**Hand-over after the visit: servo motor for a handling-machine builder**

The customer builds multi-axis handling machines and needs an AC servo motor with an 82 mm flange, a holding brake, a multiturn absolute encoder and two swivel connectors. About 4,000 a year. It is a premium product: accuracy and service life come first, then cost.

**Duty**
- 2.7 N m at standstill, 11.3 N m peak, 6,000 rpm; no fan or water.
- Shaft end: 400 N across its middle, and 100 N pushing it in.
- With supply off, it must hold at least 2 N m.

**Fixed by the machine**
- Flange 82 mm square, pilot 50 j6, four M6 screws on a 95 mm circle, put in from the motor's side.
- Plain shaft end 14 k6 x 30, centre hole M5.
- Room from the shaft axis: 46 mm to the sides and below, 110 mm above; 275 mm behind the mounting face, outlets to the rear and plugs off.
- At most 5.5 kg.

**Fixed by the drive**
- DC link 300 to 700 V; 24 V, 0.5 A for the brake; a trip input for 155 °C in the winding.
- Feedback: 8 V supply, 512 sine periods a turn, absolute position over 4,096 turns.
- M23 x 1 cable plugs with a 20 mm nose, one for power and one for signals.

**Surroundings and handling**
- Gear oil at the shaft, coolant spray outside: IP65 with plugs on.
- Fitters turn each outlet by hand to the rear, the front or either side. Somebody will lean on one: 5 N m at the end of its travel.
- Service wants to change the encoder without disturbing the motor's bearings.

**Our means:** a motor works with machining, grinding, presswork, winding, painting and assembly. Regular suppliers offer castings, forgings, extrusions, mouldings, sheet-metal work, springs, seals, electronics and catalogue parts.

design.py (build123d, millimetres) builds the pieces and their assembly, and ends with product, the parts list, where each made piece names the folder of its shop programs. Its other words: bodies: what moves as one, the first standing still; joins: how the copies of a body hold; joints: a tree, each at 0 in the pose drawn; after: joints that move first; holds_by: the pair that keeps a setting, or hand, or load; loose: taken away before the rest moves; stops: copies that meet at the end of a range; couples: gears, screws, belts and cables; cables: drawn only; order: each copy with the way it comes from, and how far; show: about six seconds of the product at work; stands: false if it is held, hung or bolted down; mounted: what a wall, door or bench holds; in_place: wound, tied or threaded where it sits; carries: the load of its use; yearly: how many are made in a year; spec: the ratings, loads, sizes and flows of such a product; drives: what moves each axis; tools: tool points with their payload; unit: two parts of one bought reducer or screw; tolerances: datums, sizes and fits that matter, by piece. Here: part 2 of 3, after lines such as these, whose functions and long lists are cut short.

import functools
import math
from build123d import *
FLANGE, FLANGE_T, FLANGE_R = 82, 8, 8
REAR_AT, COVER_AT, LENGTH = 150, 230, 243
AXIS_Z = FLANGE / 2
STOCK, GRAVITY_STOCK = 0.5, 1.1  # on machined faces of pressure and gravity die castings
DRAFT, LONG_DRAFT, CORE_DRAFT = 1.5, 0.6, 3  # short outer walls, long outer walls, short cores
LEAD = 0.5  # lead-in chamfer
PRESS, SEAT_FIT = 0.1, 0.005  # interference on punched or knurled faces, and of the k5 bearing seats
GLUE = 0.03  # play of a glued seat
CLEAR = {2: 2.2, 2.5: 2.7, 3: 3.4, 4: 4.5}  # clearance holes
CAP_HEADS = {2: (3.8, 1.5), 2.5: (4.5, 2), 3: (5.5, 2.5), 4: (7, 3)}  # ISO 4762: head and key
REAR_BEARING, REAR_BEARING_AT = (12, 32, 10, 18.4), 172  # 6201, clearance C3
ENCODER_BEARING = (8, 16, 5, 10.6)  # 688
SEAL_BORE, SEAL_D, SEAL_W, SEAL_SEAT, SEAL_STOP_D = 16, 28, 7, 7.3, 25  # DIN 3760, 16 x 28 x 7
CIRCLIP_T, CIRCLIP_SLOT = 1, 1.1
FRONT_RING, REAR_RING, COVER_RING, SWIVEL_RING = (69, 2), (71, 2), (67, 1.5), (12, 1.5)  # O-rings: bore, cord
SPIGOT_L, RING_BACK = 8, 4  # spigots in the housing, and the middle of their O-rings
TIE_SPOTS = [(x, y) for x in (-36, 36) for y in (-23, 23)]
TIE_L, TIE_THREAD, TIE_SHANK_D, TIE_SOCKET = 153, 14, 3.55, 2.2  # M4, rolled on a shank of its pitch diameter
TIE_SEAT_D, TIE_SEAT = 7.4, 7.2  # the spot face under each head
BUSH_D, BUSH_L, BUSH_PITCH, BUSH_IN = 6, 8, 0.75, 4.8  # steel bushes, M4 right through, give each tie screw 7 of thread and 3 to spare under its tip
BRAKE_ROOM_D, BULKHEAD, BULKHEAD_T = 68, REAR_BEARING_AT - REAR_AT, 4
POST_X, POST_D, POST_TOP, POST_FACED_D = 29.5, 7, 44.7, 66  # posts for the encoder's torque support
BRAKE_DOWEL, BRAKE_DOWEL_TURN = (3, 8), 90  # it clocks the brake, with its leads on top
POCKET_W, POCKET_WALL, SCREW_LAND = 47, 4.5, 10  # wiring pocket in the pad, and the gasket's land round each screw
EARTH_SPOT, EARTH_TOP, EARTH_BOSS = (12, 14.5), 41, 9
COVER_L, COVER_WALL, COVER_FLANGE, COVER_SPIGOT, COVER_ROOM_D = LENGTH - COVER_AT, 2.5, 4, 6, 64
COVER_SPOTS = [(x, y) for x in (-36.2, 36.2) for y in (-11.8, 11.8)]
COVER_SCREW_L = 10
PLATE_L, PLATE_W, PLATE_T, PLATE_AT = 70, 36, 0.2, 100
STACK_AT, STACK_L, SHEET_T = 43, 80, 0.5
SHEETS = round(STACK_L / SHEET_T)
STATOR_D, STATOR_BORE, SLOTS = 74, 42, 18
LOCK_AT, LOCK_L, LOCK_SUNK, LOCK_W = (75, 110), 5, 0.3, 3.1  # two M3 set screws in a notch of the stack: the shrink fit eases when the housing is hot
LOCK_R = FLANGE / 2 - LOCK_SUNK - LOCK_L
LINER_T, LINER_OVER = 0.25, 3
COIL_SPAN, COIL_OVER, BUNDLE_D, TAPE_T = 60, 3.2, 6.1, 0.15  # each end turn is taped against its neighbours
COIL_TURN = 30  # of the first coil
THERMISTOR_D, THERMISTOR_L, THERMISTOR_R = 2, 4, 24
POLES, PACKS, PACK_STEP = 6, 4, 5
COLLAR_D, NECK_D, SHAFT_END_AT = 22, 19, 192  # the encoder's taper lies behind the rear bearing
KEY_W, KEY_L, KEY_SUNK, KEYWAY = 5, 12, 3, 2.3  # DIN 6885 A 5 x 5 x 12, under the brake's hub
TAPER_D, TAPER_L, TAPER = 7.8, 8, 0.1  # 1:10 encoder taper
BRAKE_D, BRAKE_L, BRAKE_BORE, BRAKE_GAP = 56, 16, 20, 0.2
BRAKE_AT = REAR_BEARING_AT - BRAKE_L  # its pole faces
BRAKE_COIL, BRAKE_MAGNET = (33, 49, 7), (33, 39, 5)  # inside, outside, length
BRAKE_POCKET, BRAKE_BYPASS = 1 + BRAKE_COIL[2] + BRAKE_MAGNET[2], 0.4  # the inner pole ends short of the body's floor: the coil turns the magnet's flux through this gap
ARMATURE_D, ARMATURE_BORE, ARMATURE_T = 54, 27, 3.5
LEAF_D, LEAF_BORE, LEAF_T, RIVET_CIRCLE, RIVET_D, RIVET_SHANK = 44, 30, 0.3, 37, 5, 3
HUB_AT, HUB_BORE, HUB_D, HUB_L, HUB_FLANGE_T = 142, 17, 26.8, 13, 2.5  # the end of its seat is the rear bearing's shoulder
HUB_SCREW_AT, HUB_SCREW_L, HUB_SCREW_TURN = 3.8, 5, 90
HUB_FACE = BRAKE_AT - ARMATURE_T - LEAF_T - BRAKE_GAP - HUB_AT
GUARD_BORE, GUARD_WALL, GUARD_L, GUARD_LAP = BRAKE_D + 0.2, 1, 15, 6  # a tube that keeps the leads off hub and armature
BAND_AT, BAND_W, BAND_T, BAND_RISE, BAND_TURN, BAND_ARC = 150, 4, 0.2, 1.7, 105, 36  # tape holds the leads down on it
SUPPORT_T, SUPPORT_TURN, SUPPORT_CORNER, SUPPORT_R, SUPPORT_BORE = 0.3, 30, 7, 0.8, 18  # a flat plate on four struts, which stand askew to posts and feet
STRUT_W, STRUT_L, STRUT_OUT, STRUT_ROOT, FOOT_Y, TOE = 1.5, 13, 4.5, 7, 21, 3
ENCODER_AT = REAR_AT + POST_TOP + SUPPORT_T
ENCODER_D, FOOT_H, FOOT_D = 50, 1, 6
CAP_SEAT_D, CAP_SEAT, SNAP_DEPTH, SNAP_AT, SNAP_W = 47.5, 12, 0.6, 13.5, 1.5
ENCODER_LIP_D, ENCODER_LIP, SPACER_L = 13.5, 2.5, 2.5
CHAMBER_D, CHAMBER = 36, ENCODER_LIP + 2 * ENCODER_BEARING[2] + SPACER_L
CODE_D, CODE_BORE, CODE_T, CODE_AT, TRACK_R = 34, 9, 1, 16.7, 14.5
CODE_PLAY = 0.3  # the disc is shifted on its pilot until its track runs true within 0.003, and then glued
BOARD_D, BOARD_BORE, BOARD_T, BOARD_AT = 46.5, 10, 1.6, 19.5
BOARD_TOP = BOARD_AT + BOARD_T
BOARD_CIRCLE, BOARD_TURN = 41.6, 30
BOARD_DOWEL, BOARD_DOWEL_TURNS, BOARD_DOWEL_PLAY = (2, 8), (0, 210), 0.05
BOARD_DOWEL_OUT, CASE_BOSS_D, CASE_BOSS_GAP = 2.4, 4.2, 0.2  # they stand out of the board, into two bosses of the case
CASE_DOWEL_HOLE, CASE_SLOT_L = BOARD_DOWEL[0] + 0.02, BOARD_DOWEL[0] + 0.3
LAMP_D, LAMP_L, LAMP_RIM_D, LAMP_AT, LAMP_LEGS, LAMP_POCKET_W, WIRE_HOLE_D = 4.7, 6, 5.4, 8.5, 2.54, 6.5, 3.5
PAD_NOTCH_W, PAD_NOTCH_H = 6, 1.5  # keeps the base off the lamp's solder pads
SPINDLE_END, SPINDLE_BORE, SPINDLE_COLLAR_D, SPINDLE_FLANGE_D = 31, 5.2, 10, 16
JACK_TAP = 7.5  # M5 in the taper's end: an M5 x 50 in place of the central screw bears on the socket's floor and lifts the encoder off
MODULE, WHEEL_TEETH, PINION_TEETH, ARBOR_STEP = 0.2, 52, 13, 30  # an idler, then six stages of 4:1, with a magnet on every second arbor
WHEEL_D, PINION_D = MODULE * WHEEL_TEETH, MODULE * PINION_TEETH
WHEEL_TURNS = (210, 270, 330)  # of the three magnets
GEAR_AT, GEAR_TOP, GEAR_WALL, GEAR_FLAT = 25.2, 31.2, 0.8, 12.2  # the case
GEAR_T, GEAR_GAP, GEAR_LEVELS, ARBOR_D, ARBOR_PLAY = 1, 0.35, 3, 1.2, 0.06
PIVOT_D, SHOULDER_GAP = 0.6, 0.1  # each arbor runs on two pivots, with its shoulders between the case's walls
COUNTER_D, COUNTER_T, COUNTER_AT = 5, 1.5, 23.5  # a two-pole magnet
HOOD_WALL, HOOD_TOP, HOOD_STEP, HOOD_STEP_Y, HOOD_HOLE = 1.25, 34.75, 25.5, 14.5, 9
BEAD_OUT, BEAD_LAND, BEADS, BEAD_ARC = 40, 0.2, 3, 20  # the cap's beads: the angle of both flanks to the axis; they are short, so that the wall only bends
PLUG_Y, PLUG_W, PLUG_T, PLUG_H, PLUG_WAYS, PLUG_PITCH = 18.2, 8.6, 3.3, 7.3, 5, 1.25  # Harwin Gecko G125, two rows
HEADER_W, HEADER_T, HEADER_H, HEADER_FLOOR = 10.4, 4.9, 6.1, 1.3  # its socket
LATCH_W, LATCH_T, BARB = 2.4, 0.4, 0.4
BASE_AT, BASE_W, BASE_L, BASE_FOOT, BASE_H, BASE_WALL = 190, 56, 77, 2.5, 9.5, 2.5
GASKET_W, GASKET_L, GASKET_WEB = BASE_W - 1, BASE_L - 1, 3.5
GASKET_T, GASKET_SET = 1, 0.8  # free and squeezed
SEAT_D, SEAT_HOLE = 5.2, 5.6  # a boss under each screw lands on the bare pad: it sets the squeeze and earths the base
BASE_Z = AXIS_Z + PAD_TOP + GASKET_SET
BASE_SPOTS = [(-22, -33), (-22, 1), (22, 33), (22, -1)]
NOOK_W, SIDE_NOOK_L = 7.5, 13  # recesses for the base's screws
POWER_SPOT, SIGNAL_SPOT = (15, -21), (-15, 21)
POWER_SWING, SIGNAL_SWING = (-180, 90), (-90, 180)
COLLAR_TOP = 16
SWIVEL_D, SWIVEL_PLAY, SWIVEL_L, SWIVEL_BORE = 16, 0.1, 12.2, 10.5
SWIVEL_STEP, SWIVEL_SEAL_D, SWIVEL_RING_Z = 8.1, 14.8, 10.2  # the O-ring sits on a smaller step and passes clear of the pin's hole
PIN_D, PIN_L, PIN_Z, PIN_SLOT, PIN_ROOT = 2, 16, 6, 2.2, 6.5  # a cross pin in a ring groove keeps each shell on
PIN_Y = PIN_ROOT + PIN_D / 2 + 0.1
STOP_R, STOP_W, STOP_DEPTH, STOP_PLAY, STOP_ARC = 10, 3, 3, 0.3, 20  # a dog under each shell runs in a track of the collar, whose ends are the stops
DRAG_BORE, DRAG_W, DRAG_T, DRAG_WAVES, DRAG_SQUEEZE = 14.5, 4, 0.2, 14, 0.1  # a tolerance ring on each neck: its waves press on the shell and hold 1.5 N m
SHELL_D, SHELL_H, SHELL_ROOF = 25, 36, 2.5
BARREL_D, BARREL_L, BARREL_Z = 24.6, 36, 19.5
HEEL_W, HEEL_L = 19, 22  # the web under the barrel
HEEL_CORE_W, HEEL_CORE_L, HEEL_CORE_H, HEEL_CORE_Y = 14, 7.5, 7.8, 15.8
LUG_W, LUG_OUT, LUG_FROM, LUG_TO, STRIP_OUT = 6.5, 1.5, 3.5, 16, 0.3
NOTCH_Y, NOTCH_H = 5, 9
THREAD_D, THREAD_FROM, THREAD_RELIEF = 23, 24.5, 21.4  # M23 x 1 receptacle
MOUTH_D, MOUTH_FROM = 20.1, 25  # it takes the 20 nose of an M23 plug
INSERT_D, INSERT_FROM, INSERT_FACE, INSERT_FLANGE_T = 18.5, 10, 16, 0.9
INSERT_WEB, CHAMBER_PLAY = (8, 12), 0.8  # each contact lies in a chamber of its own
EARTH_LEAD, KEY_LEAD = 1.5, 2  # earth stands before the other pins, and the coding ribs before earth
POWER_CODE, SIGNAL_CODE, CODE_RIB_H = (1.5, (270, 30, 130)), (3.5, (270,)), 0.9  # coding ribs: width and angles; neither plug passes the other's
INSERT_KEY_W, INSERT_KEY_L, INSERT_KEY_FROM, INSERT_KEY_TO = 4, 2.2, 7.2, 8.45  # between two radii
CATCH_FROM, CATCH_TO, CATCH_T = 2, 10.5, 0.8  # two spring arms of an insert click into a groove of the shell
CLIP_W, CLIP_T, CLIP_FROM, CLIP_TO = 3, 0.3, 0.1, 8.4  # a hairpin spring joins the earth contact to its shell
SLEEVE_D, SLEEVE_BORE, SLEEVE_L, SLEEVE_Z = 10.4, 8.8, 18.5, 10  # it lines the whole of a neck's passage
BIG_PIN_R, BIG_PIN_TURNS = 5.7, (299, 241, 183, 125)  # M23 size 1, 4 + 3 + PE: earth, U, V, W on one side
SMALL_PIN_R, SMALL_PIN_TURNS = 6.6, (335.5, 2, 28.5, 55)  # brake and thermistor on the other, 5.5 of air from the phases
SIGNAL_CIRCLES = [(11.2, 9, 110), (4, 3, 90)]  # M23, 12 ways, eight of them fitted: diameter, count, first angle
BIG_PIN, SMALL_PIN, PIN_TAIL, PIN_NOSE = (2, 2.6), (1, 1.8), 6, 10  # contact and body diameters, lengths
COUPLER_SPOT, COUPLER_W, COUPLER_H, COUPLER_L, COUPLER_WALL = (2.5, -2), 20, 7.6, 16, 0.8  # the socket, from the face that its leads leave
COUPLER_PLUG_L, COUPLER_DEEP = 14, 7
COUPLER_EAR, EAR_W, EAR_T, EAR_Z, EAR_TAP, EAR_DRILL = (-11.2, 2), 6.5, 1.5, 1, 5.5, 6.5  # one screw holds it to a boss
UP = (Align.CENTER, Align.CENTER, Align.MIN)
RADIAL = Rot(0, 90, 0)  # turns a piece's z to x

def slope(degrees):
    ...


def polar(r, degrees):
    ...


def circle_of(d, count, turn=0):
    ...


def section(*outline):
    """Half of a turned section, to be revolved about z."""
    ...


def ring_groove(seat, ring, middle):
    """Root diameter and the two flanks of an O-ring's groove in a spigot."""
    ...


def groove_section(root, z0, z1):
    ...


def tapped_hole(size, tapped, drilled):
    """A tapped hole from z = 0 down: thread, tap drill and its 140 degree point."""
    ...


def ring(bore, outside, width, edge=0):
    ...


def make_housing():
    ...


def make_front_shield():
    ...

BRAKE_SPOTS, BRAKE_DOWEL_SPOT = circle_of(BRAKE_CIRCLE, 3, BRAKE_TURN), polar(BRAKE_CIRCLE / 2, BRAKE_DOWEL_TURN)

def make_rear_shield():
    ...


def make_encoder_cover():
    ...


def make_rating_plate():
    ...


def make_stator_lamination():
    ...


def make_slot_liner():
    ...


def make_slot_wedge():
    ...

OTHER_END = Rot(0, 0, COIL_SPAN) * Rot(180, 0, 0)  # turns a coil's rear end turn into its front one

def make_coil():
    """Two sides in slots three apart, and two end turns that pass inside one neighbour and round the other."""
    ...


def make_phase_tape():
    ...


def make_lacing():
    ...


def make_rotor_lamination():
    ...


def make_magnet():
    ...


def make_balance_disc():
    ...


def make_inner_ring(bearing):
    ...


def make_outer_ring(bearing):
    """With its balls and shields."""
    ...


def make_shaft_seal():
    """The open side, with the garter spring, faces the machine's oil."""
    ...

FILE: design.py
def make_circlip(size):
    groove, back, lug = size
    inner, gap, lug_w, eye = groove / 2, 3.3, 3.4, 1.7
    across = (gap + lug_w) / 2
    with BuildPart() as clip:
        with BuildSketch():
            with Locations((0, 0.2 * back)):
                Circle(inner + 0.8 * back)
            with Locations((-across, -0.6 * inner), (across, -0.6 * inner)):
                Rectangle(lug_w, inner + lug, align=(Align.CENTER, Align.MAX))
            Circle(inner + lug, mode=Mode.INTERSECT)
            Circle(inner, mode=Mode.SUBTRACT)
            Rectangle(gap, inner + 2 * lug, align=(Align.CENTER, Align.MAX), mode=Mode.SUBTRACT)
            down = math.sqrt((inner + lug - eye) ** 2 - across**2)
            with Locations((-across, -down), (across, -down)):
                Circle(eye / 2, mode=Mode.SUBTRACT)
        extrude(amount=CIRCLIP_T)
    return clip.part


def make_o_ring(size):
    bore, cord = size
    with BuildPart() as o_ring:
        Torus((bore + cord) / 2, cord / 2)
    return o_ring.part


def make_screw(size, length, head_d, head_h, key, crown=0):
    """A screw with a hexagon socket; a button head has a crown."""
    with BuildPart() as screw:
        Cylinder(head_d / 2, head_h, align=UP)
        if crown:
            fillet(screw.edges().sort_by(Axis.Z)[-1], crown)
        else:
            chamfer(screw.edges().sort_by(Axis.Z)[-1], size / 10)
        revolve(section((0, 0), (size, 0), (size, -length, 0.12 * size), (0, -length)), Axis.Z)
        with BuildSketch(Plane.XY.offset(head_h)):
            RegularPolygon(key / 2, 6, major_radius=False)
        extrude(amount=-0.55 * head_h, mode=Mode.SUBTRACT)
    return screw.part


def make_cap_screw(size, length):
    head_d, key = CAP_HEADS[size]
    return make_screw(size, length, head_d, size, key)


def make_tie_screw():
    """Longer than any cap screw that is sold."""
    head_d, key = CAP_HEADS[4]
    with BuildPart() as screw:
        revolve(section((0, 4), (head_d, 4, 0.4), (head_d, 0), (TIE_SHANK_D, 0, 0.2), (TIE_SHANK_D, TIE_THREAD - TIE_L), (4, TIE_THREAD - TIE_L), (4, -TIE_L, LEAD), (0, -TIE_L)), Axis.Z)
        with BuildSketch(Plane.XY.offset(4)):
            RegularPolygon(key / 2, 6, major_radius=False)
        extrude(amount=-TIE_SOCKET, mode=Mode.SUBTRACT)
    return screw.part


def make_button_screw(size, length):
    head_d, key = {3: (5.7, 2), 4: (7.6, 2.5)}[size]  # ISO 7380
    return make_screw(size, length, head_d, 0.55 * size, key, crown=0.46 * size)


def make_set_screw(size, length):
    """ISO 4026, from z = 0 down."""
    with BuildPart() as screw:
        revolve(section((0, 0), (size, 0), (size, -length, 0.12 * size), (0, -length)), Axis.Z)
        with BuildSketch():
            RegularPolygon(size / 4, 6, major_radius=False)
        extrude(amount=-2, mode=Mode.SUBTRACT)
    return screw.part


def make_tie_bush():
    with BuildPart() as bush:
        revolve(section((4, 0), (BUSH_D, 0, LEAD), (BUSH_D, BUSH_L, LEAD), (4, BUSH_L)), Axis.Z)
    return bush.part


def make_dowel(size):
    d, length = size
    with BuildPart() as dowel:  # ISO 2338 m6
        Cylinder(d / 2, length, align=UP)
        chamfer(dowel.edges().filter_by(GeomType.CIRCLE), d / 10)
    return dowel.part


def make_tolerance_ring():
    """A split band with waves, drawn free."""
    r, wave = DRAG_BORE / 2, (SWIVEL_D - DRAG_BORE) / 2 + DRAG_SQUEEZE
    with BuildPart() as band:
        Cylinder(r + DRAG_T, DRAG_W, align=UP)
        with PolarLocations(r, DRAG_WAVES):
            with Locations((0, 0, LEAD + 0.1)):
                Cylinder(wave, DRAG_W - 2 * LEAD, align=UP)
            with Locations((0, 0, LEAD + 0.1 + DRAG_T)):
                Cylinder(wave - DRAG_T, DRAG_W - 2 * (LEAD + DRAG_T), align=UP, mode=Mode.SUBTRACT)
        Cylinder(r, DRAG_W, align=UP, mode=Mode.SUBTRACT)
        with PolarLocations(r, 1, 180 / DRAG_WAVES):
            Box(2, 0.8, DRAG_W, align=UP, mode=Mode.SUBTRACT)
    return band.part


def make_swivel_pin():
    with BuildPart() as pin:  # ISO 8745, without its three grooves
        Cylinder(PIN_D / 2, PIN_L, align=UP)
        chamfer(pin.edges().filter_by(GeomType.CIRCLE), 0.2)
    return pin.part


LUG_T, LUG_BARREL, LUG_REACH = 0.8, 3.2, 12  # DIN 46234, 4-1
WASHER, LOCK_WASHER = (4.3, 9, 0.8), (4.6, 7.6, 0.9)  # M4, ISO 7089 and DIN 127 B: bore, outside, thickness


def make_washer():
    return ring(*WASHER)


def make_lock_washer():
    _, outside, thick = LOCK_WASHER
    with BuildPart() as washer:
        add(ring(*LOCK_WASHER))
        with Locations(Location((outside / 2, 0, thick / 2), (30, 0, 0))):  # the slanting split
            Box(outside / 2, 0.3, 4 * thick, mode=Mode.SUBTRACT)
    return washer.part


def make_earth_lug():
    with BuildPart() as lug:
        with BuildSketch():
            Circle(4)
            Rectangle(LUG_REACH - 4.4, 2.8, align=(Align.MIN, Align.CENTER))
            Circle(2.15, mode=Mode.SUBTRACT)
        extrude(amount=LUG_T)
        with BuildSketch(Plane.YZ.offset(LUG_REACH)):
            with Locations((0, LUG_BARREL / 2)):
                Circle(LUG_BARREL / 2)
                Circle(LUG_BARREL / 2 - LUG_T, mode=Mode.SUBTRACT)
        extrude(amount=-5)
    return lug.part


# ---------------------------------------------------------------- Brake

BRAKE_TAP, GUARD_D = 7, GUARD_BORE + 2 * GUARD_WALL


def make_brake_body():
    """The outer pole and the floor, round the coil and the radial magnet."""
    with BuildPart() as body:
        add(ring(BRAKE_BORE, BRAKE_D, BRAKE_L, 0.3))
        revolve(section((0, 0), (BRAKE_COIL[1], 0), (BRAKE_COIL[1], BRAKE_COIL[2] + 1), (BRAKE_MAGNET[1], BRAKE_COIL[2] + 1), (BRAKE_MAGNET[1], BRAKE_POCKET), (0, BRAKE_POCKET)), Axis.Z, mode=Mode.SUBTRACT)
        with Locations(*[(x, y, BRAKE_L) for x, y in BRAKE_SPOTS]):
            Hole(3 / 2, BRAKE_TAP)
        with Locations((*BRAKE_DOWEL_SPOT, BRAKE_L)):
            Hole(BRAKE_DOWEL[0] / 2 + 0.05, BRAKE_DOWEL[1] - BULKHEAD_T + 0.5)
    return body.part


def make_brake_pole():
    """The inner pole: it is bonded in the magnet and the potted coil, and touches no iron."""
    return ring(BRAKE_BORE, BRAKE_MAGNET[0], BRAKE_POCKET - BRAKE_BYPASS)


def make_brake_coil():
    return ring(*BRAKE_COIL)


def make_brake_magnet():
    return ring(*BRAKE_MAGNET)


def make_brake_armature():
    with BuildPart() as armature:
        add(ring(ARMATURE_BORE, ARMATURE_D, ARMATURE_T, 0.3))
        with PolarLocations(RIVET_CIRCLE / 2, 3):  # room for the hub's rivets
            Hole(RIVET_D / 2 + 0.5, 1.5)
        with PolarLocations(RIVET_CIRCLE / 2, 3, 60):
            Hole(RIVET_SHANK / 2)
    return armature.part


def make_brake_leaf():
    """The flat spring: riveted to hub and armature in turn, it carries the torque and lifts the armature."""
    with BuildPart() as leaf:
        add(ring(LEAF_BORE, LEAF_D, LEAF_T))
        with PolarLocations(RIVET_CIRCLE / 2, 3):
            Cylinder(RIVET_D / 2, LEAF_T + 0.8, align=UP)
            with Locations((0, 0, -HUB_FLANGE_T)):
                Cylinder(RIVET_SHANK / 2 - 0.02, HUB_FLANGE_T, align=UP)
        with PolarLocations(RIVET_CIRCLE / 2, 3, 60):
            Cylinder(RIVET_SHANK / 2, LEAF_T + ARMATURE_T - 0.5, align=UP)
    return leaf.part


def make_brake_hub():
    flange = HUB_FACE - HUB_FLANGE_T
    with BuildPart() as hub:
        revolve(section((HUB_BORE, 0, LEAD), (HUB_D, 0, LEAD), (HUB_D, flange), (LEAF_D, flange, 0.3), (LEAF_D, HUB_FACE), (HUB_D, HUB_FACE), (HUB_D, HUB_L, 0.3), (HUB_BORE, HUB_L, LEAD)), Axis.Z)
        with PolarLocations(RIVET_CIRCLE / 2, 3):
            Hole(RIVET_SHANK / 2)
        Box(HUB_BORE / 2 + KEYWAY, KEY_W, HUB_L, align=(Align.MIN, Align.CENTER, Align.MIN), mode=Mode.SUBTRACT)
        with Locations(Pos(0, 0, HUB_SCREW_AT) * Rot(0, 0, HUB_SCREW_TURN) * RADIAL):
            Cylinder(4 / 2, HUB_D, align=UP, mode=Mode.SUBTRACT)  # M4
    return hub.part


def make_lead_guard():
    return ring(GUARD_BORE, GUARD_D, GUARD_L)


def make_lead_band():
    """It lies on the guard, and rises over the leads."""
    r, half = GUARD_D / 2, BAND_ARC / 2
    foot = half + math.degrees(math.acos(r / (r + BAND_RISE)))
    with BuildSketch() as inside:
        with BuildLine():
            RadiusArc(polar(r + BAND_RISE, -half), polar(r + BAND_RISE, half), -r - BAND_RISE)
            ThreePointArc(polar(r, foot), (-r, 0), polar(r, -foot))
            for side in (-1, 1):
                Line(polar(r + BAND_RISE, side * half), polar(r, side * foot))
        make_face()
    with BuildPart() as band:
        with BuildSketch():
            offset(inside.sketch, BAND_T)
            add(inside.sketch, mode=Mode.SUBTRACT)
        extrude(amount=BAND_W)
    return band.part


# ---------------------------------------------------------------- Encoder

BOARD_SPOTS, BOARD_DOWEL_SPOTS = circle_of(BOARD_CIRCLE, 3, BOARD_TURN), [polar(BOARD_CIRCLE / 2, turn) for turn in BOARD_DOWEL_TURNS]
BOARD_DOWEL_AT = BOARD_TOP + BOARD_DOWEL_OUT - BOARD_DOWEL[1]
BOARD_DOWEL_HOLE = BOARD_AT - BOARD_DOWEL_AT + 0.3
WIRE_HOLE_X = -BOARD_CIRCLE / 2
BOARD_TAP, BOARD_DRILL, FOOT_TAP, FOOT_DRILL = 5.2, 6.5, 6.5, 8
ENCODER_OUTSIDE = [(CHAMBER_D - 4, BOARD_AT), (CAP_SEAT_D, BOARD_AT, LEAD), (CAP_SEAT_D, CAP_SEAT), (ENCODER_D, CAP_SEAT), (ENCODER_D, 0)]
ENCODER_INSIDE = [(CHAMBER_D + 4, BOARD_AT), (CHAMBER_D, BOARD_AT, 0.3), (CHAMBER_D, CHAMBER), (ENCODER_BEARING[1] + GLUE, CHAMBER, 0.3), (ENCODER_BEARING[1] + GLUE, ENCODER_LIP), (ENCODER_LIP_D, ENCODER_LIP), (ENCODER_LIP_D, 0)]
SNAP_GROOVE = (CAP_SEAT_D - 2 * SNAP_DEPTH, SNAP_AT, SNAP_AT + SNAP_W)


def support_arm(radius, hole):
    """An eye at a radius, its strut along y, and the root that joins the strut to the plate."""
    x, y = polar(radius, -SUPPORT_TURN)
    with BuildSketch() as arm:
        with Locations((x + STRUT_W / 2, y + STRUT_L)):
            Rectangle(STRUT_W, STRUT_L, align=(Align.MAX, Align.MAX))
            Rectangle(x, STRUT_ROOT, align=(Align.MAX, Align.MIN))
        with Locations((x, y)):
            Circle(TOE)
            Circle(hole / 2, mode=Mode.SUBTRACT)
    return arm.sketch


def make_torque_support():
    """Two struts go to the posts, and two across them to the encoder. They bend for run-out and end play; turning loads them only lengthwise."""
    long, wide = (2 * (polar(radius, SUPPORT_TURN)[0] - STRUT_OUT) for radius in (POST_X, FOOT_Y))
    with BuildPart() as support:
        with BuildSketch() as plate:
            Rectangle(long, wide, rotation=SUPPORT_TURN)
            chamfer(plate.vertices(), SUPPORT_CORNER)
            with PolarLocations(0, 2, SUPPORT_TURN):
                add(support_arm(POST_X, CLEAR[3]))
            with PolarLocations(0, 2, SUPPORT_TURN + 90):
                add(support_arm(FOOT_Y, CLEAR[2.5]))
            fillet(plate.face().outer_wire().vertices(), SUPPORT_R)
            Circle(SUPPORT_BORE / 2, mode=Mode.SUBTRACT)
        extrude(amount=SUPPORT_T)
    return support.part


def make_encoder_base():
    with BuildPart() as base:
        revolve(section((CHAMBER_D + 2, BOARD_AT), *ENCODER_OUTSIDE[1:], *ENCODER_INSIDE[:0:-1]), Axis.Z)
        revolve(groove_section(*SNAP_GROOVE), Axis.Z, mode=Mode.SUBTRACT)
        with BuildSketch():  # the face is cut back round two feet
            Circle(ENCODER_D)
            with Locations((0, -FOOT_Y), (0, FOOT_Y)):
                Circle(FOOT_D / 2, mode=Mode.SUBTRACT)
        extrude(amount=FOOT_H, mode=Mode.SUBTRACT)
        with BuildSketch():  # pocket for the lamp's leads
            SlotArc(Edge.make_line((-TRACK_R, 0), (WIRE_HOLE_X, 0)), LAMP_POCKET_W)
        extrude(amount=LAMP_AT, mode=Mode.SUBTRACT)
        with Locations((-TRACK_R, 0)):
            Hole(LAMP_D / 2 + 0.05)
        with Locations((WIRE_HOLE_X, 0)):
            Hole(WIRE_HOLE_D / 2)
        with Locations((WIRE_HOLE_X, 0, BOARD_AT)):
            Box(ENCODER_D - CHAMBER_D, PAD_NOTCH_W, 2 * PAD_NOTCH_H, mode=Mode.SUBTRACT)
        with Locations(*[(x, y, BOARD_AT) for x, y in BOARD_SPOTS]):
            add(tapped_hole(2, BOARD_TAP, BOARD_DRILL), mode=Mode.SUBTRACT)
        with Locations(*[(x, y, BOARD_AT) for x, y in BOARD_DOWEL_SPOTS]):
            Hole(BOARD_DOWEL[0] / 2, BOARD_DOWEL_HOLE + 0.6)
        with Locations(*[Location((0, y, 0), (180, 0, 0)) for y in (-FOOT_Y, FOOT_Y)]):
            add(tapped_hole(2.5, FOOT_TAP, FOOT_DRILL), mode=Mode.SUBTRACT)
    return base.part


TAPER_AT = SHAFT_END_AT - ENCODER_AT
SPINDLE_D, PINION_SEAT_D, CODE_PILOT_D = ENCODER_BEARING[0] + SEAT_FIT, ENCODER_BEARING[0] - GLUE, CODE_BORE - CODE_PLAY
SPINDLE_FRONT = [(0, TAPER_AT - TAPER_L), (TAPER_D - TAPER_L * TAPER, TAPER_AT - TAPER_L, 0.3), (TAPER_D, TAPER_AT), (TAPER_D, ENCODER_LIP - 1), (SPINDLE_D, ENCODER_LIP - 0.5), (SPINDLE_D, CHAMBER),
                 (SPINDLE_COLLAR_D, CHAMBER), (SPINDLE_COLLAR_D, CODE_AT - 1), (SPINDLE_FLANGE_D, CODE_AT - 1), (SPINDLE_FLANGE_D, CODE_AT)]
SPINDLE_REAR = [(0, SPINDLE_END), (PINION_SEAT_D, SPINDLE_END, 0.3), (PINION_SEAT_D, CODE_AT + CODE_T + 0.3), (CODE_PILOT_D, CODE_AT + CODE_T + 0.3, 0.1), (CODE_PILOT_D, CODE_AT), (SPINDLE_FLANGE_D, CODE_AT)]


def make_encoder_shaft():
    with BuildPart() as spindle:
        revolve(section(*SPINDLE_FRONT, *SPINDLE_REAR[-2::-1]), Axis.Z)
        Hole(5 / 2)  # M5
        with Locations((0, 0, TAPER_AT - TAPER_L + JACK_TAP)):
            Cylinder(SPINDLE_BORE / 2, 2 * SPINDLE_END, align=UP, mode=Mode.SUBTRACT)
    return spindle.part


SPACER_D = ENCODER_BEARING[1] - 0.1


def make_bearing_spacer():
    return ring(ENCODER_LIP_D, SPACER_D, SPACER_L)


def make_code_disc():
    return ring(CODE_BORE, CODE_D, CODE_T)


def make_lamp():
    with BuildPart() as lamp:  # TO-46 can with a lens
        Cylinder(LAMP_D / 2, LAMP_L, align=UP)
        fillet(lamp.edges().sort_by(Axis.Z)[-1], 1.8)
        with Locations((0, 0, -0.4)):
            Cylinder(LAMP_RIM_D / 2, 0.4, align=UP)
        with Locations((0, -LAMP_LEGS / 2, -2), (0, LAMP_LEGS / 2, -2)):
            Cylinder(0.25, 2, align=UP)
    return lamp.part


def make_encoder_board():
    with BuildPart() as board:
        with BuildSketch():
            Circle(BOARD_D / 2)
            Circle(BOARD_BORE / 2, mode=Mode.SUBTRACT)
            with Locations(*BOARD_SPOTS):
                Circle(CLEAR[2] / 2, mode=Mode.SUBTRACT)
            with Locations(*BOARD_DOWEL_SPOTS):
                Circle((BOARD_DOWEL[0] + BOARD_DOWEL_PLAY) / 2, mode=Mode.SUBTRACT)
        extrude(amount=BOARD_T)
    return board.part


STAGE = (WHEEL_D + PINION_D) / 2  # from arbor to arbor
WHEEL_R = STAGE / 2 / math.sin(math.radians(ARBOR_STEP / 2))
IDLER_TURN = WHEEL_TURNS[0] - ARBOR_STEP - math.degrees(math.acos((WHEEL_D**2 + WHEEL_R**2 - STAGE**2) / (2 * WHEEL_D * WHEEL_R)))
ARBORS = [polar(WHEEL_D, IDLER_TURN), *(polar(WHEEL_R, turn - back) for turn in WHEEL_TURNS for back in (ARBOR_STEP, 0))]  # in the order of the train
COUNTERS = ARBORS[2::2]
IDLERS = [spot for spot in ARBORS if spot not in COUNTERS]
ARBOR_TOP = GEAR_TOP - 0.1
ARBOR_MIDDLE, ARBOR_L = (GEAR_AT + GEAR_TOP) / 2, GEAR_TOP - GEAR_AT - 2 * (GEAR_WALL + SHOULDER_GAP)  # from shoulder to shoulder


def gear_level(k):
    """Where the wheel of arbor k lies, and the pinion that drives it."""
    return GEAR_AT + GEAR_WALL + GEAR_GAP + k % GEAR_LEVELS * (GEAR_T + GEAR_GAP)


def make_gear_case():
    """The gear module's case stands on three legs, takes the board's dowels in two bosses, and leaves a sector free for the plug."""
    with BuildPart() as case:
        for wall, mode in ((0, Mode.ADD), (GEAR_WALL, Mode.SUBTRACT)):
            with BuildSketch(Plane.XY.offset(GEAR_AT + wall)):
                Circle(BOARD_CIRCLE / 2 + 0.5 - wall)
                with Locations((0, GEAR_FLAT - wall)):
                    Rectangle(ENCODER_D, ENCODER_D, align=(Align.CENTER, Align.MIN), mode=Mode.SUBTRACT)
            extrude(amount=GEAR_TOP - GEAR_AT - 2 * wall, mode=mode)
        with Locations(*[(x, y, BOARD_TOP) for x, y in BOARD_SPOTS]):
            Cylinder(2.1, GEAR_TOP - BOARD_TOP, align=UP)
            Hole(CLEAR[2] / 2)
        with Locations(*[(x, y, BOARD_TOP + CASE_BOSS_GAP) for x, y in BOARD_DOWEL_SPOTS]):
            add(ring(CASE_DOWEL_HOLE, CASE_BOSS_D, GEAR_TOP - BOARD_TOP - CASE_BOSS_GAP, 0.3))
        with BuildSketch():  # a slot that points at the other dowel, and a hole
            with Locations(BOARD_DOWEL_SPOTS[0]):
                SlotOverall(CASE_SLOT_L, CASE_DOWEL_HOLE, rotation=sum(BOARD_DOWEL_TURNS) / 2 + 90)
            with Locations(BOARD_DOWEL_SPOTS[1]):
                Circle(CASE_DOWEL_HOLE / 2)
        extrude(amount=GEAR_TOP, mode=Mode.SUBTRACT)
        with Locations(*ARBORS):
            Hole((PIVOT_D + ARBOR_PLAY) / 2)
        Hole(HOOD_HOLE / 2)
    return case.part


def gear_blank(bore, pitch_d):
    return ring(bore, pitch_d - MODULE / 2, GEAR_T)  # to just under its pitch circle, without teeth


def make_gear_pinion():
    return gear_blank(PINION_SEAT_D + GLUE, WHEEL_D)


def make_gear_wheel():
    return gear_blank(ARBOR_D, WHEEL_D)


def make_wheel_pinion():
    return gear_blank(ARBOR_D, PINION_D)


def make_idler_arbor():
    with BuildPart() as arbor:
        with Locations((0, 0, GEAR_AT)):
            Cylinder(PIVOT_D / 2, ARBOR_TOP - GEAR_AT, align=UP)
        with Locations((0, 0, ARBOR_MIDDLE)):
            Cylinder(ARBOR_D / 2, ARBOR_L)
    return arbor.part


def make_magnet_wheel():
    """A counting arbor; its two-pole magnet faces the angle sensor on the board."""
    with BuildPart() as wheel:
        with Locations((0, 0, COUNTER_AT)):
            Cylinder(COUNTER_D / 2, COUNTER_T, align=UP)
            Cylinder(PIVOT_D / 2, ARBOR_TOP - COUNTER_AT, align=UP)
            Box(0.5, COUNTER_D, 0.6, mode=Mode.SUBTRACT)  # the line between the poles
        with Locations((0, 0, ARBOR_MIDDLE)):
            Cylinder(ARBOR_D / 2, ARBOR_L)
    return wheel.part


HOOD_BORE = CAP_SEAT_D + 0.2


def hood_body(wall):
    """The encoder cap's outside (wall 0) or its room: a cup with a step for the plug."""
    with BuildPart() as body:
        with BuildSketch(Plane.XY.offset(CAP_SEAT)):
            Circle(HOOD_BORE / 2 + HOOD_WALL - wall + 0.1)
        extrude(amount=HOOD_TOP - wall - CAP_SEAT, taper=1)
        with BuildSketch(Plane.XY.offset(HOOD_TOP + 1)):
            with Locations((0, HOOD_STEP_Y - wall)):
                Rectangle(ENCODER_D, ENCODER_D, align=(Align.CENTER, Align.MIN))
        extrude(amount=HOOD_STEP - wall - HOOD_TOP - 1, taper=1.5, mode=Mode.SUBTRACT)
    return body.part


def make_encoder_cap():
    crest, root = SNAP_GROOVE[0] + 0.3, HOOD_BORE + 0.4
    flank, middle = (root - crest) / 2 / slope(BEAD_OUT), SNAP_AT + SNAP_W / 2
    with BuildPart() as bead:
        revolve(section((root, middle - BEAD_LAND / 2 - flank), (crest, middle - BEAD_LAND / 2), (crest, middle + BEAD_LAND / 2), (root, middle + BEAD_LAND / 2 + flank)), Axis.Z, BEAD_ARC)
    with BuildPart() as cap:
        add(hood_body(0))
        add(hood_body(HOOD_WALL), mode=Mode.SUBTRACT)
        with PolarLocations(0, BEADS, BOARD_TURN - BEAD_ARC / 2):
            add(bead.part)
        with BuildSketch(Plane.XY.offset(HOOD_TOP - HOOD_WALL - 1)):
            Circle(HOOD_HOLE / 2)
        extrude(amount=HOOD_WALL + 2, mode=Mode.SUBTRACT)
        with BuildSketch(Plane.XY.offset(HOOD_STEP - HOOD_WALL - 1)):
            with Locations((0, PLUG_Y)):
                RectangleRounded(HEADER_W + 3, HEADER_T + 1, 1)
        extrude(amount=HOOD_WALL + 2, mode=Mode.SUBTRACT)
    return cap.part


def make_encoder_socket():
    """A latch at each end hooks over the plug."""
    inside, hook = PLUG_W / 2 + 0.05, PLUG_H + 0.05
    with BuildPart() as socket:
        Box(HEADER_W, HEADER_T, HEADER_H, align=UP)
        with Locations((0, 0, HEADER_FLOOR)):
            Box(2 * inside, PLUG_T + 0.1, HEADER_H, align=UP, mode=Mode.SUBTRACT)
            Box(HEADER_W, LATCH_W + 0.6, HEADER_H, align=UP, mode=Mode.SUBTRACT)
        with Locations((0, PLUG_T / 2, HEADER_FLOOR)):
            Box(2, 2, HEADER_H, align=UP, mode=Mode.SUBTRACT)  # keyway
        with BuildSketch(Plane.XZ):
            Polygon((inside, 0), (inside + LATCH_T, 0), (inside + LATCH_T, hook + 1), (inside, hook + 1), (inside - BARB, hook), (inside, hook), align=None)
            mirror(about=Plane.YZ)
        extrude(amount=LATCH_W / 2, both=True)
    return socket.part


def make_encoder_plug():
    with BuildPart() as plug:
        with Locations((0, 0, HEADER_FLOOR)):
            Box(PLUG_W, PLUG_T, PLUG_H - HEADER_FLOOR, align=UP)
        with Locations((0, 0.3, HEADER_FLOOR)):
            Box(1.8, PLUG_T + 0.6, PLUG_H - HEADER_FLOOR, align=UP)  # key
    return plug.part


# ---------------------------------------------------------------- Connectors

SWIVELS = [(POWER_SPOT, POWER_SWING), (SIGNAL_SPOT, SIGNAL_SWING)]
NECK_OD, NECK_TOP_D = SWIVEL_D - SWIVEL_PLAY, SWIVEL_SEAL_D - SWIVEL_PLAY
SWIVEL_GROOVE = ring_groove(SWIVEL_SEAL_D, SWIVEL_RING, COLLAR_TOP + SWIVEL_RING_Z)
DRAG_GROOVE = (DRAG_BORE, COLLAR_TOP, COLLAR_TOP + DRAG_W + 0.1)
CEILING = BASE_H - BASE_WALL
PIN_GROOVE = (2 * PIN_ROOT, COLLAR_TOP + PIN_Z - PIN_SLOT / 2, COLLAR_TOP + PIN_Z + PIN_SLOT / 2)


def base_block(z, less):
    """Outline of the base's raised block, with a nook at each screw."""
    with BuildSketch(Plane.XY.offset(z)) as block:
        Rectangle(BASE_W - 0.6 - 2 * less, BASE_L - 3 - 2 * less)
        for x, y in BASE_SPOTS:
            corner = abs(y) > BASE_L / 4
            with Locations((x + math.copysign(5, x), y + math.copysign(5, y) * corner)):
                Rectangle(NOOK_W + 10 + 2 * less, (NOOK_W + 10 if corner else SIDE_NOOK_L) + 2 * less, mode=Mode.SUBTRACT)
        fillet(block.vertices(), 2)
    return block.sketch


@functools.cache
def connector_base_casting():
    with BuildPart() as casting:
        with BuildSketch(Plane.XY.offset(-STOCK)):
            RectangleRounded(BASE_W, BASE_L, 2.5)
        extrude(amount=BASE_FOOT + STOCK, taper=DRAFT)
        extrude(base_block(BASE_FOOT, 0), amount=BASE_H - BASE_FOOT, taper=DRAFT)
        chamfer(casting.faces().sort_by(Axis.Z)[-1].edges(), 0.6)
        with BuildSketch(Plane.XY.offset(BASE_FOOT)):
            with Locations(POWER_SPOT, SIGNAL_SPOT):
                Circle(SHELL_D / 2 + 0.25)
        extrude(amount=COLLAR_TOP + STOCK - BASE_FOOT, taper=DRAFT)
        with BuildSketch(Plane.XY.offset(COLLAR_TOP + STOCK)):
            with Locations(POWER_SPOT, SIGNAL_SPOT):
                Circle(SWIVEL_D / 2 + STOCK + 0.1)
        extrude(amount=SWIVEL_L, taper=DRAFT)
        add(base_room(), mode=Mode.SUBTRACT)
        with Locations(POWER_SPOT, SIGNAL_SPOT):
            add(swivel_passage(), mode=Mode.SUBTRACT)
        with BuildSketch(Plane.XY.offset(-STOCK)):
            with Locations(*BASE_SPOTS):
                Circle(SEAT_D / 2 + STOCK)
        extrude(amount=-GASKET_SET, taper=CORE_DRAFT)
        with BuildSketch(Plane.XY.offset(BASE_FOOT)):
            with Locations(*BASE_SPOTS):
                Circle(CLEAR[3] / 2 + 0.2)
        extrude(amount=-BASE_FOOT - GASKET_SET - STOCK, taper=CORE_DRAFT, mode=Mode.SUBTRACT)
    return casting.part


def base_room():
    with BuildPart() as room:
        extrude(base_block(-STOCK, BASE_WALL + 0.7), amount=CEILING + STOCK, taper=CORE_DRAFT)
        with BuildSketch(Plane.XY.offset(CEILING)):  # the boss for the motor's socket grows out of a nook's wall
            with Locations((COUPLER_EAR[0] - EAR_W / 2, COUPLER_EAR[1])):
                SlotCenterToCenter(EAR_W, EAR_W + 0.6)
        extrude(amount=EAR_Z - CEILING, taper=CORE_DRAFT, mode=Mode.SUBTRACT)
    return room.part


def swivel_passage():
    room, top = SHELL_D - 2 * BASE_WALL, COLLAR_TOP + SWIVEL_L + STOCK
    with BuildPart() as passage:
        revolve(section((0, -STOCK), (room - 0.4, -STOCK), (room - 1.4, COLLAR_TOP - 6), (SWIVEL_BORE + 0.6, COLLAR_TOP - 2.5), (SWIVEL_BORE - 0.6, top), (0, top)), Axis.Z)
    return passage.part


def stop_track(swing):
    """What a shell's dog sweeps between two angles of its swivel."""
    with BuildSketch() as track:
        with BuildLine():
            middle = CenterArc((0, 0), STOP_R, 90 + swing[0] - STOP_ARC / 2, swing[1] - swing[0] + STOP_ARC)
        SlotArc(middle, STOP_W)
    return track.sketch

def swivel_neck_cut(swing):
    """What is milled off a neck: its two diameters, the grooves for tolerance ring, pin and O-ring, and the dog's track."""
    step, top = COLLAR_TOP + SWIVEL_STEP, COLLAR_TOP + SWIVEL_L
    with BuildPart() as cut:
        with BuildSketch(Plane.XY.offset(COLLAR_TOP)):
            add(stop_track(swing))
        extrude(amount=-STOP_DEPTH)
        revolve(section((SHELL_D + 4, COLLAR_TOP), (NECK_OD, COLLAR_TOP), (NECK_OD, step, 0.3), (NECK_TOP_D, step), (NECK_TOP_D, top, LEAD), (0, top), (0, top + 2), (SHELL_D + 4, top + 2)), Axis.Z)
        for groove in (DRAG_GROOVE, PIN_GROOVE, SWIVEL_GROOVE):
            revolve(groove_section(*groove), Axis.Z)
    return cut.part


def make_connector_base():
    with BuildPart() as base:
        add(connector_base_casting())
        split(bisect_by=Plane.XY.offset(-GASKET_SET), keep=Keep.TOP)
        with BuildSketch():  # the gasket's face, round the four bosses
            Rectangle(BASE_W + 2, BASE_L + 2)
            with Locations(*BASE_SPOTS):
                Circle(SEAT_D / 2, mode=Mode.SUBTRACT)
        extrude(amount=-GASKET_SET, mode=Mode.SUBTRACT)
        for spot, swing in SWIVELS:
            with Locations(spot):
                add(swivel_neck_cut(swing), mode=Mode.SUBTRACT)
        with Locations(Location((*COUPLER_EAR, EAR_Z), (180, 0, 0))):
            add(tapped_hole(3, EAR_TAP, EAR_DRILL), mode=Mode.SUBTRACT)
    return base.part


def make_gasket():
    with BuildPart() as gasket:
        with BuildSketch():
            RectangleRounded(GASKET_W, GASKET_L, 2)
            with BuildSketch(mode=Mode.SUBTRACT) as opening:
                Rectangle(GASKET_W - 2 * GASKET_WEB, GASKET_L - 2 * GASKET_WEB)
                with Locations(*BASE_SPOTS):
                    Rectangle(SCREW_LAND, SCREW_LAND, mode=Mode.SUBTRACT)
                fillet(opening.vertices(), 2)
            with Locations(*BASE_SPOTS):
                Circle(SEAT_HOLE / 2, mode=Mode.SUBTRACT)
        extrude(amount=GASKET_T)
    return gasket.part


BARREL = Plane((0, 0, BARREL_Z), x_dir=(1, 0, 0), z_dir=(0, 1, 0))
SHELL_STOCK = 0.3
PASSAGE_D = 15.4  # behind the insert
BARREL_NOSE = [(INSERT_D - 4, BARREL_L), (THREAD_D, BARREL_L, 0.6), (THREAD_D, THREAD_FROM - 2)]
BARREL_GROOVE = (THREAD_RELIEF, THREAD_FROM - 2, THREAD_FROM)
BARREL_BORE = [(MOUTH_D + 2, BARREL_L), (MOUTH_D, BARREL_L, 0.3), (MOUTH_D, MOUTH_FROM), (INSERT_D, MOUTH_FROM, LEAD), (INSERT_D, INSERT_FROM), (PASSAGE_D - 1, INSERT_FROM)]
INSERT_GROOVE = (INSERT_D + 2 * BARB + 0.2, INSERT_FROM + CATCH_TO - 1.5, INSERT_FROM + CATCH_TO + 0.1)
SWIVEL_SEAT, SEAT_STEP = SWIVEL_L + 0.5, SWIVEL_STEP + 0.2
SEAT_LEAD_D = SWIVEL_SEAL_D + 0.8  # a 60 degree cone eases the O-ring in
SWIVEL_SEAT_BORE = [(SWIVEL_D, 0), (SWIVEL_D, SEAT_STEP), (SEAT_LEAD_D, SEAT_STEP), (SWIVEL_SEAL_D, SEAT_STEP + (SEAT_LEAD_D - SWIVEL_SEAL_D) / 2 / slope(30)), (SWIVEL_SEAL_D, SWIVEL_SEAT)]


@functools.cache
def shell_cores():
    """The rooms that the two slides form, from below and through the barrel."""
    s = 2 * SHELL_STOCK
    with BuildPart() as upright:
        revolve(section((0, 0), (SWIVEL_D + 2 * LEAD, 0), (SWIVEL_D - s + 0.1, LEAD + SHELL_STOCK - 0.05), (SWIVEL_D - s - 0.2, SEAT_STEP - SHELL_STOCK), (SWIVEL_SEAL_D - s + 0.1, SEAT_STEP - SHELL_STOCK),
                        (SWIVEL_SEAL_D - s - 0.9, SHELL_H - SHELL_ROOF, 1.5), (0, SHELL_H - SHELL_ROOF)), Axis.Z)
        with BuildSketch():  # a pocket in the heel
            with Locations((0, HEEL_CORE_Y)):
                RectangleRounded(HEEL_CORE_W, HEEL_CORE_L, 2)
        extrude(amount=HEEL_CORE_H, taper=1.5)
    with BuildPart() as nose:
        revolve(section((0, 0), (PASSAGE_D - 2.8, 0), (PASSAGE_D, INSERT_FROM + SHELL_STOCK), (INSERT_D - s - 0.4, INSERT_FROM + SHELL_STOCK), (INSERT_D - s + 0.1, MOUTH_FROM + SHELL_STOCK),
                        (MOUTH_D - s - 0.3, MOUTH_FROM + SHELL_STOCK), (MOUTH_D - s + 0.1, BARREL_L + s), (0, BARREL_L + s)), Axis.Z)
        with BuildSketch(Plane.XY.offset(INSERT_FROM + SHELL_STOCK)):  # the slot for the insert's key
            Rectangle(INSERT_KEY_W + 0.3, INSERT_D, align=(Align.CENTER, Align.MAX))
            Circle(INSERT_KEY_TO + 0.15, mode=Mode.INTERSECT)
        extrude(amount=-4, taper=1)
    return upright.part, BARREL * nose.part


@functools.cache
def shell_casting():
    r = SHELL_D / 2
    with BuildPart() as casting:
        revolve(section((0, 0), (SHELL_D, 0), (SHELL_D, SHELL_H - r * slope(DRAFT)), (0, SHELL_H)), Axis.Z)  # the top is crowned for draft
        fillet(casting.edges().filter_by(GeomType.CIRCLE).sort_by(Axis.Z)[-1], 1.5)
        with Locations(BARREL):
            Cylinder(BARREL_D / 2, BARREL_L + SHELL_STOCK, align=UP)
            with Locations((0, 0, BARREL_L + SHELL_STOCK)):  # draft on its end
                Cone(BARREL_D / 2, MOUTH_D / 2 - 1, SHELL_STOCK, align=UP)
        with BuildSketch() as heel:
            side, corner = HEEL_W / 2, HEEL_L - HEEL_W / 2 * slope(DRAFT)
            Polygon((-side, 0), (side, 0), (side, corner), (0, HEEL_L), (-side, corner), align=None)
            fillet(heel.vertices().group_by(Axis.Y)[1], 1.5)
        extrude(amount=BARREL_Z)
        for out, low, high in ((STRIP_OUT, LUG_FROM + 2, SHELL_H - 1.6), (LUG_OUT, LUG_FROM, LUG_TO)):  # the strip and the lug on the back
            with BuildSketch(Plane.YZ):
                with Locations((-r + 0.5, (low + high) / 2)):
                    RectangleRounded(2 * out + 1, high - low, out / 2 + 0.2)
            half = extrude(amount=LUG_W / 2, taper=1)
            mirror(half, about=Plane.YZ)
        with BuildSketch(Plane.YZ.offset(PIN_L / 2)):  # a notch at each end of the cross pin
            with Locations((-NOTCH_Y - 2.5, 0)):
                SlotOverall(2 * NOTCH_H, 5, rotation=90)
        notch = extrude(amount=4, taper=-2, mode=Mode.SUBTRACT)
        mirror(notch, about=Plane.YZ, mode=Mode.SUBTRACT)
        with BuildSketch():  # the dog
            add(stop_track((0, 0)))
            Circle(STOP_R + STOP_W / 2 - STOP_PLAY, mode=Mode.INTERSECT)
            Circle(STOP_R - STOP_W / 2 + STOP_PLAY, mode=Mode.SUBTRACT)
        extrude(amount=STOP_PLAY - STOP_DEPTH)
        add(shell_cores(), mode=Mode.SUBTRACT)
    return casting.part


def barrel_cut():
    with BuildPart() as cut:
        revolve(section(*BARREL_NOSE, (SHELL_D + 2, THREAD_FROM - 2), (SHELL_D + 2, BARREL_L + 2), (INSERT_D - 4, BARREL_L + 2)), Axis.Z)
        revolve(groove_section(*BARREL_GROOVE), Axis.Z)
        root, low, high = INSERT_GROOVE
        revolve(section((INSERT_D - 1, low), (root, low), (root, high), (INSERT_D - 1, high)), Axis.Z)
        revolve(section(*BARREL_BORE, (PASSAGE_D - 1, BARREL_L + 1), (MOUTH_D + 2, BARREL_L + 1)), Axis.Z)
    return BARREL * cut.part


def make_connector_shell():
    with BuildPart() as shell:
        add(shell_casting())
        revolve(section((0, 0), *SWIVEL_SEAT_BORE, (0, SWIVEL_SEAT)), Axis.Z, mode=Mode.SUBTRACT)
        add(barrel_cut(), mode=Mode.SUBTRACT)
        with Locations(Location((0, -PIN_Y, PIN_Z), (0, 90, 0))):
            Hole(PIN_D / 2)
    return shell.part


BIG_PINS, SMALL_PINS = [polar(BIG_PIN_R, turn) for turn in BIG_PIN_TURNS], [polar(SMALL_PIN_R, turn) for turn in SMALL_PIN_TURNS]
EARTH_PIN, *PHASE_PINS = BIG_PINS
SIGNAL_WAYS = [spot for circle in SIGNAL_CIRCLES for spot in circle_of(*circle)]
SIGNAL_PINS = SIGNAL_WAYS[:8]
CLIP_SPAN = math.sqrt(INSERT_D**2 - CLIP_W**2) / 2 - BIG_PIN_R - BIG_PIN[1] / 2  # from the earth contact to the shell's bore
RIB_TIP = INSERT_WEB[1] + PIN_NOSE + EARTH_LEAD + KEY_LEAD


def insert_catch(r):
    with BuildPart() as arm:
        with BuildSketch(Plane.XZ):
            Polygon((r - CATCH_T, CATCH_FROM), (r, CATCH_FROM), (r, CATCH_TO - 1.5), (INSERT_D / 2 + BARB, CATCH_TO), (r - CATCH_T, CATCH_TO), align=None)
        extrude(amount=LATCH_W / 2, both=True)
    return arm.part


def insert(chambers, code):
    """An M23 insulator: a chamber for each contact, a key against turning, two catches, and coding ribs along the shell's mouth."""
    r, flange, rim = INSERT_D / 2 - 0.03, INSERT_FACE - INSERT_FLANGE_T, MOUTH_D - 0.1
    rib_w, rib_turns = code
    with BuildPart() as body:
        revolve(section((0, 0), (2 * r, 0, 0.3), (2 * r, flange), (rim, flange), (rim, INSERT_FACE), (0, INSERT_FACE)), Axis.Z)
        with PolarLocations(0, 2, 90):
            with Locations((r - CATCH_T - BARB - 0.2, 0, CATCH_FROM)):
                Box(r, LATCH_W + 0.8, CATCH_TO + 0.4 - CATCH_FROM, align=(Align.MIN, Align.CENTER, Align.MIN), mode=Mode.SUBTRACT)
            add(insert_catch(r - 0.1))
        with BuildSketch(Plane.XY.offset(INSERT_FACE)):
            with Locations(*[Rot(0, 0, turn) for turn in rib_turns]):
                Rectangle(rim, rib_w, align=(Align.MIN, Align.CENTER))
            Circle(rim / 2, mode=Mode.INTERSECT)
            Circle(rim / 2 - CODE_RIB_H, mode=Mode.SUBTRACT)
        extrude(amount=RIB_TIP - INSERT_FACE)
        with BuildSketch():
            with Locations((0, -INSERT_KEY_FROM)):
                Rectangle(INSERT_KEY_W, INSERT_D, align=(Align.CENTER, Align.MAX))
            Circle(INSERT_KEY_TO, mode=Mode.INTERSECT)
        extrude(amount=-INSERT_KEY_L, taper=1)
        for spots, (_, d), forward in chambers:
            with Locations(*spots):
                add(contact_chamber(d, forward), mode=Mode.SUBTRACT)
    return body.part


def contact_chamber(d, forward):
    wide, (back, front) = d + CHAMBER_PLAY, (z + forward for z in INSERT_WEB)
    with BuildPart() as chamber:
        revolve(section((0, 0), (wide, 0), (wide - 0.15, back), (d, back), (d, front), (wide - 0.05, front), (wide, INSERT_FACE), (0, INSERT_FACE)), Axis.Z)
    return chamber.part


def make_power_insert():
    with BuildPart() as body:
        add(insert([([EARTH_PIN], BIG_PIN, EARTH_LEAD), (PHASE_PINS, BIG_PIN, 0), (SMALL_PINS, SMALL_PIN, 0)], POWER_CODE))
        with BuildSketch():  # the earth contact's chamber is open to the shell
            with PolarLocations(BIG_PIN_R, 1, BIG_PIN_TURNS[0]):
                Rectangle(INSERT_D / 2, CLIP_W + 0.2, align=(Align.MIN, Align.CENTER))
        extrude(amount=CLIP_TO + 0.2, mode=Mode.SUBTRACT)
    return body.part


def make_signal_insert():
    return insert([(SIGNAL_WAYS, SMALL_PIN, 0)], SIGNAL_CODE)


def make_earth_spring():
    """Drawn as it sits; free, its legs stand 0.5 further apart."""
    r = CLIP_SPAN / 2
    with BuildPart() as spring:
        with BuildSketch(Plane.XZ):
            with Locations((0, CLIP_FROM + CLIP_TO)):
                SlotOverall(2 * CLIP_TO, 2 * r, rotation=90)
                SlotOverall(2 * (CLIP_TO - CLIP_T), 2 * (r - CLIP_T), rotation=90, mode=Mode.SUBTRACT)
            Rectangle(4 * r, CLIP_TO, align=(Align.CENTER, Align.MIN), mode=Mode.INTERSECT)
        extrude(amount=CLIP_W / 2, both=True)
    return spring.part


def make_lead_sleeve():
    return ring(SLEEVE_BORE, SLEEVE_D, SLEEVE_L)


def make_contact(size):
    """A crimp pin; its collar lies on z = 0, behind the insert's web, and its spring clip opens in front of it."""
    pin, body = size
    web = INSERT_WEB[1] - INSERT_WEB[0]
    with BuildPart() as contact:
        revolve(section((0, -PIN_TAIL), (body, -PIN_TAIL), (body, -0.8), (body + 0.5, -0.8), (body + 0.5, 0), (body - 0.05, 0), (body - 0.05, web + 0.05), (body + 0.6, web + 0.05), (pin, web + 1.6),
                        (pin, web + PIN_NOSE, 0.3 * pin), (0, web + PIN_NOSE)), Axis.Z)  # the clip as a cone
    return contact.part


def make_motor_socket():
    """Along y from the face that its leads leave, about its middle; a latch at one side hooks behind the plug."""
    wide, high = COUPLER_W - 2 * COUPLER_WALL, COUPLER_H - 2 * COUPLER_WALL
    floor, ear = COUPLER_L - COUPLER_DEEP, Vector(COUPLER_EAR) - Vector(COUPLER_SPOT)
    inside, hook = wide / 2, floor + COUPLER_PLUG_L + 0.05
    with BuildPart() as socket:
        Box(COUPLER_W, COUPLER_L, COUPLER_H, align=(Align.CENTER, Align.MIN, Align.CENTER))
        with BuildSketch(Plane.XZ.offset(-floor)):
            add(coupler_nose(wide, high))
        extrude(amount=-COUPLER_DEEP, mode=Mode.SUBTRACT)
        with BuildSketch():
            Polygon((-inside, COUPLER_L), (-inside, hook), (BARB - inside, hook), (-inside, hook + 1.5), (-COUPLER_W / 2, hook + 1.5), (-COUPLER_W / 2, COUPLER_L), align=None)
        extrude(amount=LATCH_W / 2, both=True)
        with BuildSketch(Plane.XY.offset(EAR_Z - CEILING + COUPLER_H / 2)):
            with Locations(ear):
                Circle(EAR_W / 2)
                Rectangle(EAR_W, EAR_W, align=(Align.MIN, Align.CENTER))
                Circle(CLEAR[3] / 2, mode=Mode.SUBTRACT)
        extrude(amount=-EAR_T)
    return socket.part


def coupler_nose(wide, high):
    """Two corners are cut off, as a key."""
    with BuildSketch() as nose:
        Rectangle(wide, high)
        chamfer(nose.vertices().group_by(Axis.Y)[-1], 1)
    return nose.sketch


def make_motor_plug():
    with BuildPart() as plug:
        with BuildSketch(Plane.XZ.offset(COUPLER_DEEP - COUPLER_L)):
            add(coupler_nose(COUPLER_W - 2 * COUPLER_WALL - 0.1, COUPLER_H - 2 * COUPLER_WALL - 0.1))
        extrude(amount=-COUPLER_PLUG_L)
    return plug.part


# ---------------------------------------------------------------- Places

MOTOR = Plane((0, 0, AXIS_Z), x_dir=(-1, 0, 0), z_dir=(0, 1, 0)).location
FLIP = Rot(180, 0, 0)


def at(behind, turn=0, spot=(0, 0)):
    """A place on the motor's axis, or at a spot beside it."""
    return MOTOR * Pos(*spot, behind) * Rot(0, 0, turn)


def on_base(spot, high):
    return Pos(spot[0], BASE_AT + spot[1], BASE_Z + high)


def in_barrel(spot, pin=(0, 0), deep=0):
    return on_base(spot, COLLAR_TOP) * BARREL.location * Pos(*pin, INSERT_FROM + deep)


SLOT_TURNS = [COIL_TURN + 360 * k / SLOTS for k in range(SLOTS)]
COIL_TURNS = SLOT_TURNS[::2]
PACK_L = STACK_L / PACKS
GUARD_AT = BRAKE_AT + GUARD_LAP - GUARD_L
THERMISTOR_SPOT = polar(THERMISTOR_R, COIL_TURNS[1] + COIL_SPAN)
EARTH = Pos(-EARTH_SPOT[0], REAR_AT + EARTH_SPOT[1], AXIS_Z + EARTH_TOP) * Rot(0, 0, 90)
COUPLER = on_base(COUPLER_SPOT, CEILING - COUPLER_H / 2)
END_TURNS = [at(STACK_AT + STACK_L / 2, turn) * end for end in (Rot(0, 0, 0), OTHER_END) for turn in COIL_TURNS]

if __name__ == "__main__":
    stator_sheet, rotor_sheet, liner, wedge, coil, magnet, disc = make_stator_lamination(), make_rotor_lamination(), make_slot_liner(), make_slot_wedge(), make_coil(), make_magnet(), make_balance_disc()
    tape, lacing, bush, board_dowel = make_phase_tape(), make_lacing(), make_tie_bush(), make_dowel(BOARD_DOWEL)
    small_inner, small_outer = make_inner_ring(ENCODER_BEARING), make_outer_ring(ENCODER_BEARING)
    counter, idler, gear_wheel, wheel_pinion = make_magnet_wheel(), make_idler_arbor(), make_gear_wheel(), make_wheel_pinion()
    shell, swivel_ring, swivel_pin, big_pin, small_pin = make_connector_shell(), make_o_ring(SWIVEL_RING), make_swivel_pin(), make_contact(BIG_PIN), make_contact(SMALL_PIN)
    tie, support_screw, brake_screw, stator_screw = make_tie_screw(), make_cap_screw(3, 6), make_cap_screw(3, 10), make_set_screw(3, LOCK_L)
    cover_screw, base_screw, foot_screw, board_screw = make_button_screw(3, COVER_SCREW_L), make_cap_screw(3, 8), make_cap_screw(2.5, 6), make_cap_screw(2, 16)
    sleeve, tolerance_ring = make_lead_sleeve(), make_tolerance_ring()
    encoder_bearings = [at(ENCODER_AT + z) for z in (ENCODER_LIP, CHAMBER - ENCODER_BEARING[2])]
    spots, bulkhead = (POWER_SPOT, SIGNAL_SPOT), REAR_BEARING_AT + BULKHEAD_T
    assembly = Compound(children=[
        at(0) * make_front_shield(),  # Front shield-1
        at(FLANGE_T) * make_housing(),  # Housing-1
        at(REAR_AT) * make_rear_shield(),  # Rear shield-1
        at(COVER_AT) * make_encoder_cover(),  # Encoder cover-1
        Plane((FLANGE / 2, PLATE_AT, AXIS_Z), x_dir=(0, 1, 0), z_dir=(1, 0, 0)).location * make_rating_plate(),  # Rating plate-1
        *[at(REAR_AT + TIE_SEAT, spot=spot) * tie for spot in TIE_SPOTS],  # Tie screw
        *[at(FLANGE_T - BUSH_IN, spot=spot) * bush for spot in TIE_SPOTS],  # Tie bush
        *[at(COVER_AT + COVER_FLANGE, spot=spot) * cover_screw for spot in COVER_SPOTS],  # Cover screw
        at(FLANGE_T + RING_BACK) * make_o_ring(FRONT_RING),  # Front O-ring-1
        at(REAR_AT - RING_BACK) * make_o_ring(REAR_RING),  # Rear O-ring-1
        at(COVER_AT - COVER_SPIGOT / 2) * make_o_ring(COVER_RING),  # Cover O-ring-1
        at(SEAL_SEAT - SEAL_W) * make_shaft_seal(),  # Shaft seal-1
        *[at(STACK_AT + k * SHEET_T, COIL_TURN) * stator_sheet for k in range(SHEETS)],  # Stator lamination
        *[at(z, 180) * Pos(LOCK_R + LOCK_L, 0, 0) * RADIAL * stator_screw for z in LOCK_AT],  # Stator screw
        *[at(STACK_AT - LINER_OVER, turn) * liner for turn in SLOT_TURNS],  # Slot liner
        *[at(STACK_AT - LINER_OVER, turn) * wedge for turn in SLOT_TURNS],  # Slot wedge
        *[at(STACK_AT + STACK_L / 2, turn) * coil for turn in COIL_TURNS],  # Coil
        *[place * tape for place in END_TURNS],  # Phase tape
